We need a crucible for our customers who pull silicon crystals: a plain open cup that holds the melt while the crystal is drawn out of it. Each one does a single run of about 30 hours and is then scrapped, so they keep reordering. Plan on 6,000 a year. I'd like to make them for under $250 each.

A charge is 10 kg of silicon. Hand-packed as lumps it fills 7 litres, and it all goes in at once. Once molten, it needs at least 60 mm of bare wall above it. The furnace runs up to 1,450 °C in argon at 20 mbar, after a vacuum pump-down. The crucible sits in a graphite cup with a bore of 255.5 to 256 mm that turns at up to 20 rpm. We replace the graphite anyway, so its seat can be turned to match whatever underside you draw. Nothing may stand more than 210 mm above the bottom of that seat. The melt eats into any crucible, up to 2 mm in a bad run. That must not release chips, and it may add no more than 1 ppm of metals to the silicon. The last of the melt should gather in the middle, under the crystal. People lower the thing in with gloved hands, so keep it under 3 kg empty. If someone knocks it 15 degrees over on the bench, it should come back upright.

Our own hot-glass shop will make it. They have no arc furnace, and their diamond wheel can take no more than 0.5 mm off a face.

The designer's answer:

**What the melt asks for**

Ten kilograms of molten silicon at 2.57 g/cm³ is 3.9 litres. The cold lumps need 7 litres, so the cold charge sets the volume and the melt sets the material.

Three loads matter:

- **Weight.** The charge weighs about 100 N. The graphite must carry it, because any glass creeps at 1,450 °C.
- **Wear.** Up to 2 mm of the inner face dissolves. Whatever lies in that depth ends up in the melt.
- **Vacuum.** The crucible stands wholly inside the chamber, with the same gas pressure on both faces. It needs no seal, but it should have no joint that traps gas.

**A material that may dissolve**

Graphite would react with the silicon and bring in carbon. Alumina would bring in aluminium, which dopes the crystal. Quartz glass dissolves too, but it gives mainly silicon and oxygen. It also expands very little: 0.55 millionths per kelvin over 1,430 K adds 0.2 mm to a 254 mm diameter.

Quartz glass can be clear or full of fine bubbles. Bubbles scatter the heater's radiation and even out the heat, but a bubble opened by the melt sheds chips. So I want both in one wall: clear glass toward the melt and white, bubbled glass behind.

The clear zone is 3 mm deep. The worst wear of 2 mm leaves 1 mm of it. A zone of 2.5 mm would do in a full wall, but a wall formed at its 4.5 mm limit could have only 2.5 × 4.5 / 6 = 1.9 mm of it, and the melt would open bubbles. With 3 mm, that thin wall keeps 3 × 4.5 / 6 = 2.25 mm if both zones thin alike.

Purity follows from the same wear. The melt wets about 970 cm². Dissolving 0.2 cm of that at 2.2 g/cm³ releases about 430 g of glass. At 20 ppm of metals, this puts about 9 mg into 10 kg of silicon, or 0.9 ppm. Glass with 100 ppm would bring over 4 ppm. So the clear zone is ordered at 20 ppm or better.

**Floor, wall and forming route**

| Choice | Option | Result |
|---|---|---|
| Floor | Flat | Stands well, but nothing leads the last melt to the middle |
| Floor | Hemisphere | To hold 7 litres with the thickest wall and smallest diameter, it must be drawn 208 mm high. With ±3 mm on height it can reach 211 mm, over the limit |
| Floor | **Shallow sphere with round corner** | Drains to the middle and holds 7.6 litres at 190 mm high |
| Wall | Clear cup inside a white cup | Two pieces to form, with a gap that releases gas slowly under vacuum |
| Wall | **One body with two zones** | No joint |
| Route | Fuse sand into a cup | Suits the shape and volume, but the shop has no arc furnace |
| Route | Grind from a solid block | The enclosing cylinder weighs 21 kg for a cup of 2.2 kg, and the wheel takes only 0.5 mm |
| Route | **Close the end of a two-zone tube** | Little glass is wasted and the zones come ready in the tube |

The shop's equipment settles the route. The tube is the dear item, and nearly all of it ends up in the product.

**Fitting the graphite bore**

The outside diameter is 254 mm, to be held to ±1 mm. The largest cup, 255 mm, still enters the smallest bore with 0.25 mm a side. Drawn at 255 mm with the same tolerance, it could reach 256 mm and jam in a 255.5 mm bore.

The smallest cup in the largest bore has 1.5 mm a side. The hot glass settles outward across that gap until the graphite supports it.

The outside is a plain body of revolution. The graphite turns it by friction, so it has no key or lug.

**The dished underside and corner**

The underside is a sphere of 254 mm radius. It blends through a 63.5 mm corner into the straight wall, tangent at both ends. Inside, the floor rises 14 mm from the middle to where the corner begins, at 83 mm radius.

The sphere also brings the cup upright on the bench. The empty cup's centre of mass is about 87 mm up, far below the sphere's centre at 254 mm. At 15° of tilt it touches the bench 254 × sin 15° = 66 mm from its axis. That is still on the sphere, which reaches out to 85 mm.

The large corner lets the hot glass flow round without a sharp bend where it would thin. A larger corner would cost volume, and the hemisphere is where that ends.

**Wall thickness and height**

The wall is 6 mm everywhere: 3 mm clear and 3 mm white. The inner profile is the outer one offset by 6 mm, so floor, corner and side match. I allow ±1.5 mm for hot forming.

A 9 mm wall would bring the cup to about 3.2 kg, over the handling limit. At 6 mm it is 0.98 litres of glass × 2.2 = 2.2 kg.

The height is 190 mm. The thickest wall, lowest rim and smallest diameter together still leave 7.1 litres for the lumps.

Even if the full 104 mm depth of silicon pressed on the straight wall, with no graphite behind it, 2.6 kPa would give a hoop stress of only 0.0026 × 121 / 6 = 0.05 MPa. The graphite bears the floor and corner, so strength does not set the wall; wear, forming and softening do.

**The rim**

The rim is ground flat, with 1 mm chamfers on both edges against chipping. Each chamfer cuts 1 × 0.71 = 0.7 mm deep into its edge. If the wheel's 0.5 mm limit holds for edges too, the chamfers must shrink to 0.7 mm; the shop has to say. As drawn, a 4 mm flat ring remains. It also serves as the holding face: a suction plate on it closes the mouth while the outside is ground, so nothing grips the melt face.

**Making it with half a millimetre to spare**

| Piece | Material | Process | What it asks of the shape |
|---|---|---|---|
| Crucible | Quartz glass, clear inside and white outside | Tube end closed and blown to a graphite former, annealed, diamond-ground, acid-washed | Round body, even wall, large tangent radii, flat open rim |

The tube is 255 mm outside with a 6.5 mm wall. Grinding 0.5 mm off the outside gives 254 mm and 6 mm, and removes only white glass.

Free flame work can scatter by 1 to 2%, which is 2.5 to 5 mm on this diameter. The wheel cannot correct that, so the end is blown out to a 255 mm former.

**Bought in**

Only the tube and the packing are bought. The tube is a special order, with both zones fused in one heat.

**From tube to furnace**

1. Close the tube end, blow it to the former and melt the pole smooth.
2. Anneal.
3. Gauge the blank and check the depth of the clear zone against a lamp.
4. Grind the rim and its inner chamfer, holding the outside.
5. Hold by the rim and grind the outside and the outer chamfer.
6. Wash briefly in dilute hydrofluoric acid, rinse, dry and bag. A long soak would spoil the glaze.

Nothing is joined. The user lowers the cup into the graphite, and only then loads the silicon. The graphite should end below the rim, so that hands can grip it.

**Check against the brief**

| Target | Verdict |
|---|---|
| 7 litres of lumps | Met: 7.6 litres, 7.1 at the worst tolerances |
| 60 mm of bare wall | Met: 80 mm, and just over 70 mm at the worst tolerances and 20 rpm |
| Bore 255.5 to 256 mm | Not shown yet: 0.25 mm a side is left at ±1 mm, but the pilot batch must show that tube and former hold that |
| Height under 210 mm | Met: 193 mm at most |
| Under 3 kg | Met: 2.2 kg, 2.7 kg with the thickest wall |
| Rights itself from 15° | Met: it rocks on the sphere up to 19° |
| Last melt gathers in the middle | Met: the floor's 14 mm rise keeps at least 9 mm after ±1.5 mm of wall and 2 mm of uneven wear; 20 rpm lifts the melt only 1.5 mm there |
| 2 mm of wear without chips | To be tested: 1 mm is spare where the clear zone is its full 3 mm, and 2.25 − 2 = 0.25 mm in a wall at its 4.5 mm limit if both zones thin alike. Whether they do is still to be checked at the closed bottom |
| Under 1 ppm of metals | To be tested: 0.9 ppm at 2 mm of wear if the tube meets its grade. Even a wall thin all over keeps the melt in clear glass if both zones thin alike; where they don't, the melt could reach the less pure white glass and pass 1 ppm |
| 30 hours at 1,450 °C, argon and vacuum | To be tested; above 1,250 °C the cup relies on the graphite |
| 6,000 a year | To be tested on a pilot batch |
| Under $250 | Not costed. The 6 mm wall and the small grinding stock serve it, but the tube needs a quote, and shop hours and rejects must be priced before release |

**Weak spots still open**

- Closing the tube reworks both zones at the bottom, so they may be less even there. Any blank with 2 mm of clear glass or less must be scrapped; if that is common, the tube needs a deeper clear zone.
- Flame work adds some hydroxyl to the glass, which softens it sooner. The 30-hour test has to use flame-worked cups.
- The white zone is only 3 mm, half the wall, and may spread the heat less well than a deeper one. The same test should measure this.
- The 0.5 mm of stock leaves little room for a poor blank, so some will be rejected before grinding. How many is for the pilot batch to tell.
- A maker with an arc furnace could fuse the same shape from sand for less.

design.py (build123d, millimetres) builds the pieces and their assembly, and ends with product, the parts list, where each made piece names the folder of its shop programs. Its other words: bodies: what moves as one, the first standing still; order: each copy with the way it comes from, and how far; part_of: the larger machine; carries: the load of its use; yearly: how many are made in a year; spec: the ratings, loads, sizes and flows of such a product.

FILE: design.py
"""Fused silica crucible, 10 inch: one body of glass with a straight wall, a round corner and a dished bottom."""
from build123d import *


DIAMETER = 254  # seats in a 10 inch graphite susceptor of bore 255.5 to 256
RADIUS = DIAMETER / 2
HEIGHT = 190
WALL = 6  # as at the rim; even through corner and bottom
CLEAR_ZONE = 3  # bubble-free depth under the inner face; the melt dissolves about 1 in a run, 2 at most
CORNER_RADIUS = DIAMETER / 4
BOTTOM_RADIUS = DIAMETER  # spherical underside
RIM_CHAMFER = 1  # both edges, against chipping


def half_section(inset=0):
    """All that lies inset or more inside the outer face, from the axis outward and up to the rim."""
    with BuildSketch() as section:
        with Locations((0, BOTTOM_RADIUS)):
            Circle(BOTTOM_RADIUS - inset)
        Rectangle(RADIUS - inset, HEIGHT, align=Align.MIN, mode=Mode.INTERSECT)
        corner = section.vertices().group_by(Axis.X)[-1].sort_by(Axis.Y)[0]
        fillet(corner, CORNER_RADIUS - inset)
    return section.sketch


def make_crucible():
    """One wall with no joint: glazed and clear toward the melt, white behind with bubbles that spread the heat."""
    with BuildPart() as crucible:
        with BuildSketch(Plane.XZ):
            add(half_section())
            add(half_section(inset=WALL), mode=Mode.SUBTRACT)
        revolve(axis=Axis.Z)
        rim = crucible.faces().sort_by(Axis.Z)[-1]
        chamfer(rim.edges(), RIM_CHAMFER)
    return crucible.part


if __name__ == "__main__":
    assembly = Compound(children=[
        Location((0, 0, 0)) * make_crucible(),  # Crucible-1
    ])

product = {
    "name": "Fused silica crucible, 10 inch",
    "yearly": 6000,
    "part_of": "silicon crystal puller",
    "pieces": {
        # Bare glass: quartz sand of 99.99% silica or better, in the clear zone at most 20 ppm of metals; both zones arc-fused in one heat.
        "Crucible": {"folder": "crucible", "material": "quartz glass", "finish": "matte white", "inside": "glossy white"},
    },
    "bodies": {"crucible": ["Crucible-1"]},
    "order": [{"put": ["Crucible-1"]}],
    # 10 kg of silicon, spread over floor and wall while the susceptor bears the whole outside
    "carries": [{"on": ["Crucible-1"], "newtons": 100, "at": [0, 0, WALL]}],
    "spec": {
        "size": [DIAMETER, DIAMETER, HEIGHT],
        "grams": 2200,
        "mates": [["Crucible-1", "susceptor 10 inch", [0, 0, 0], [0, 0, -1]]],  # a trade size, with no standard
        "vacuum": ["Crucible-1"],  # stands wholly inside the chamber, with the same pressure on both faces
        "mbar": 20,
        "wetted": ["Crucible-1"],  # the melt touches only the clear zone, the graphite only the white one
        "meets": ["molten silicon", "SiO vapour", "argon", "graphite"],
        "range_c": [20, 1450],  # lasting heat; above 1250 it leans on the susceptor
        "rpm": 20,  # turned by the susceptor
    },
}
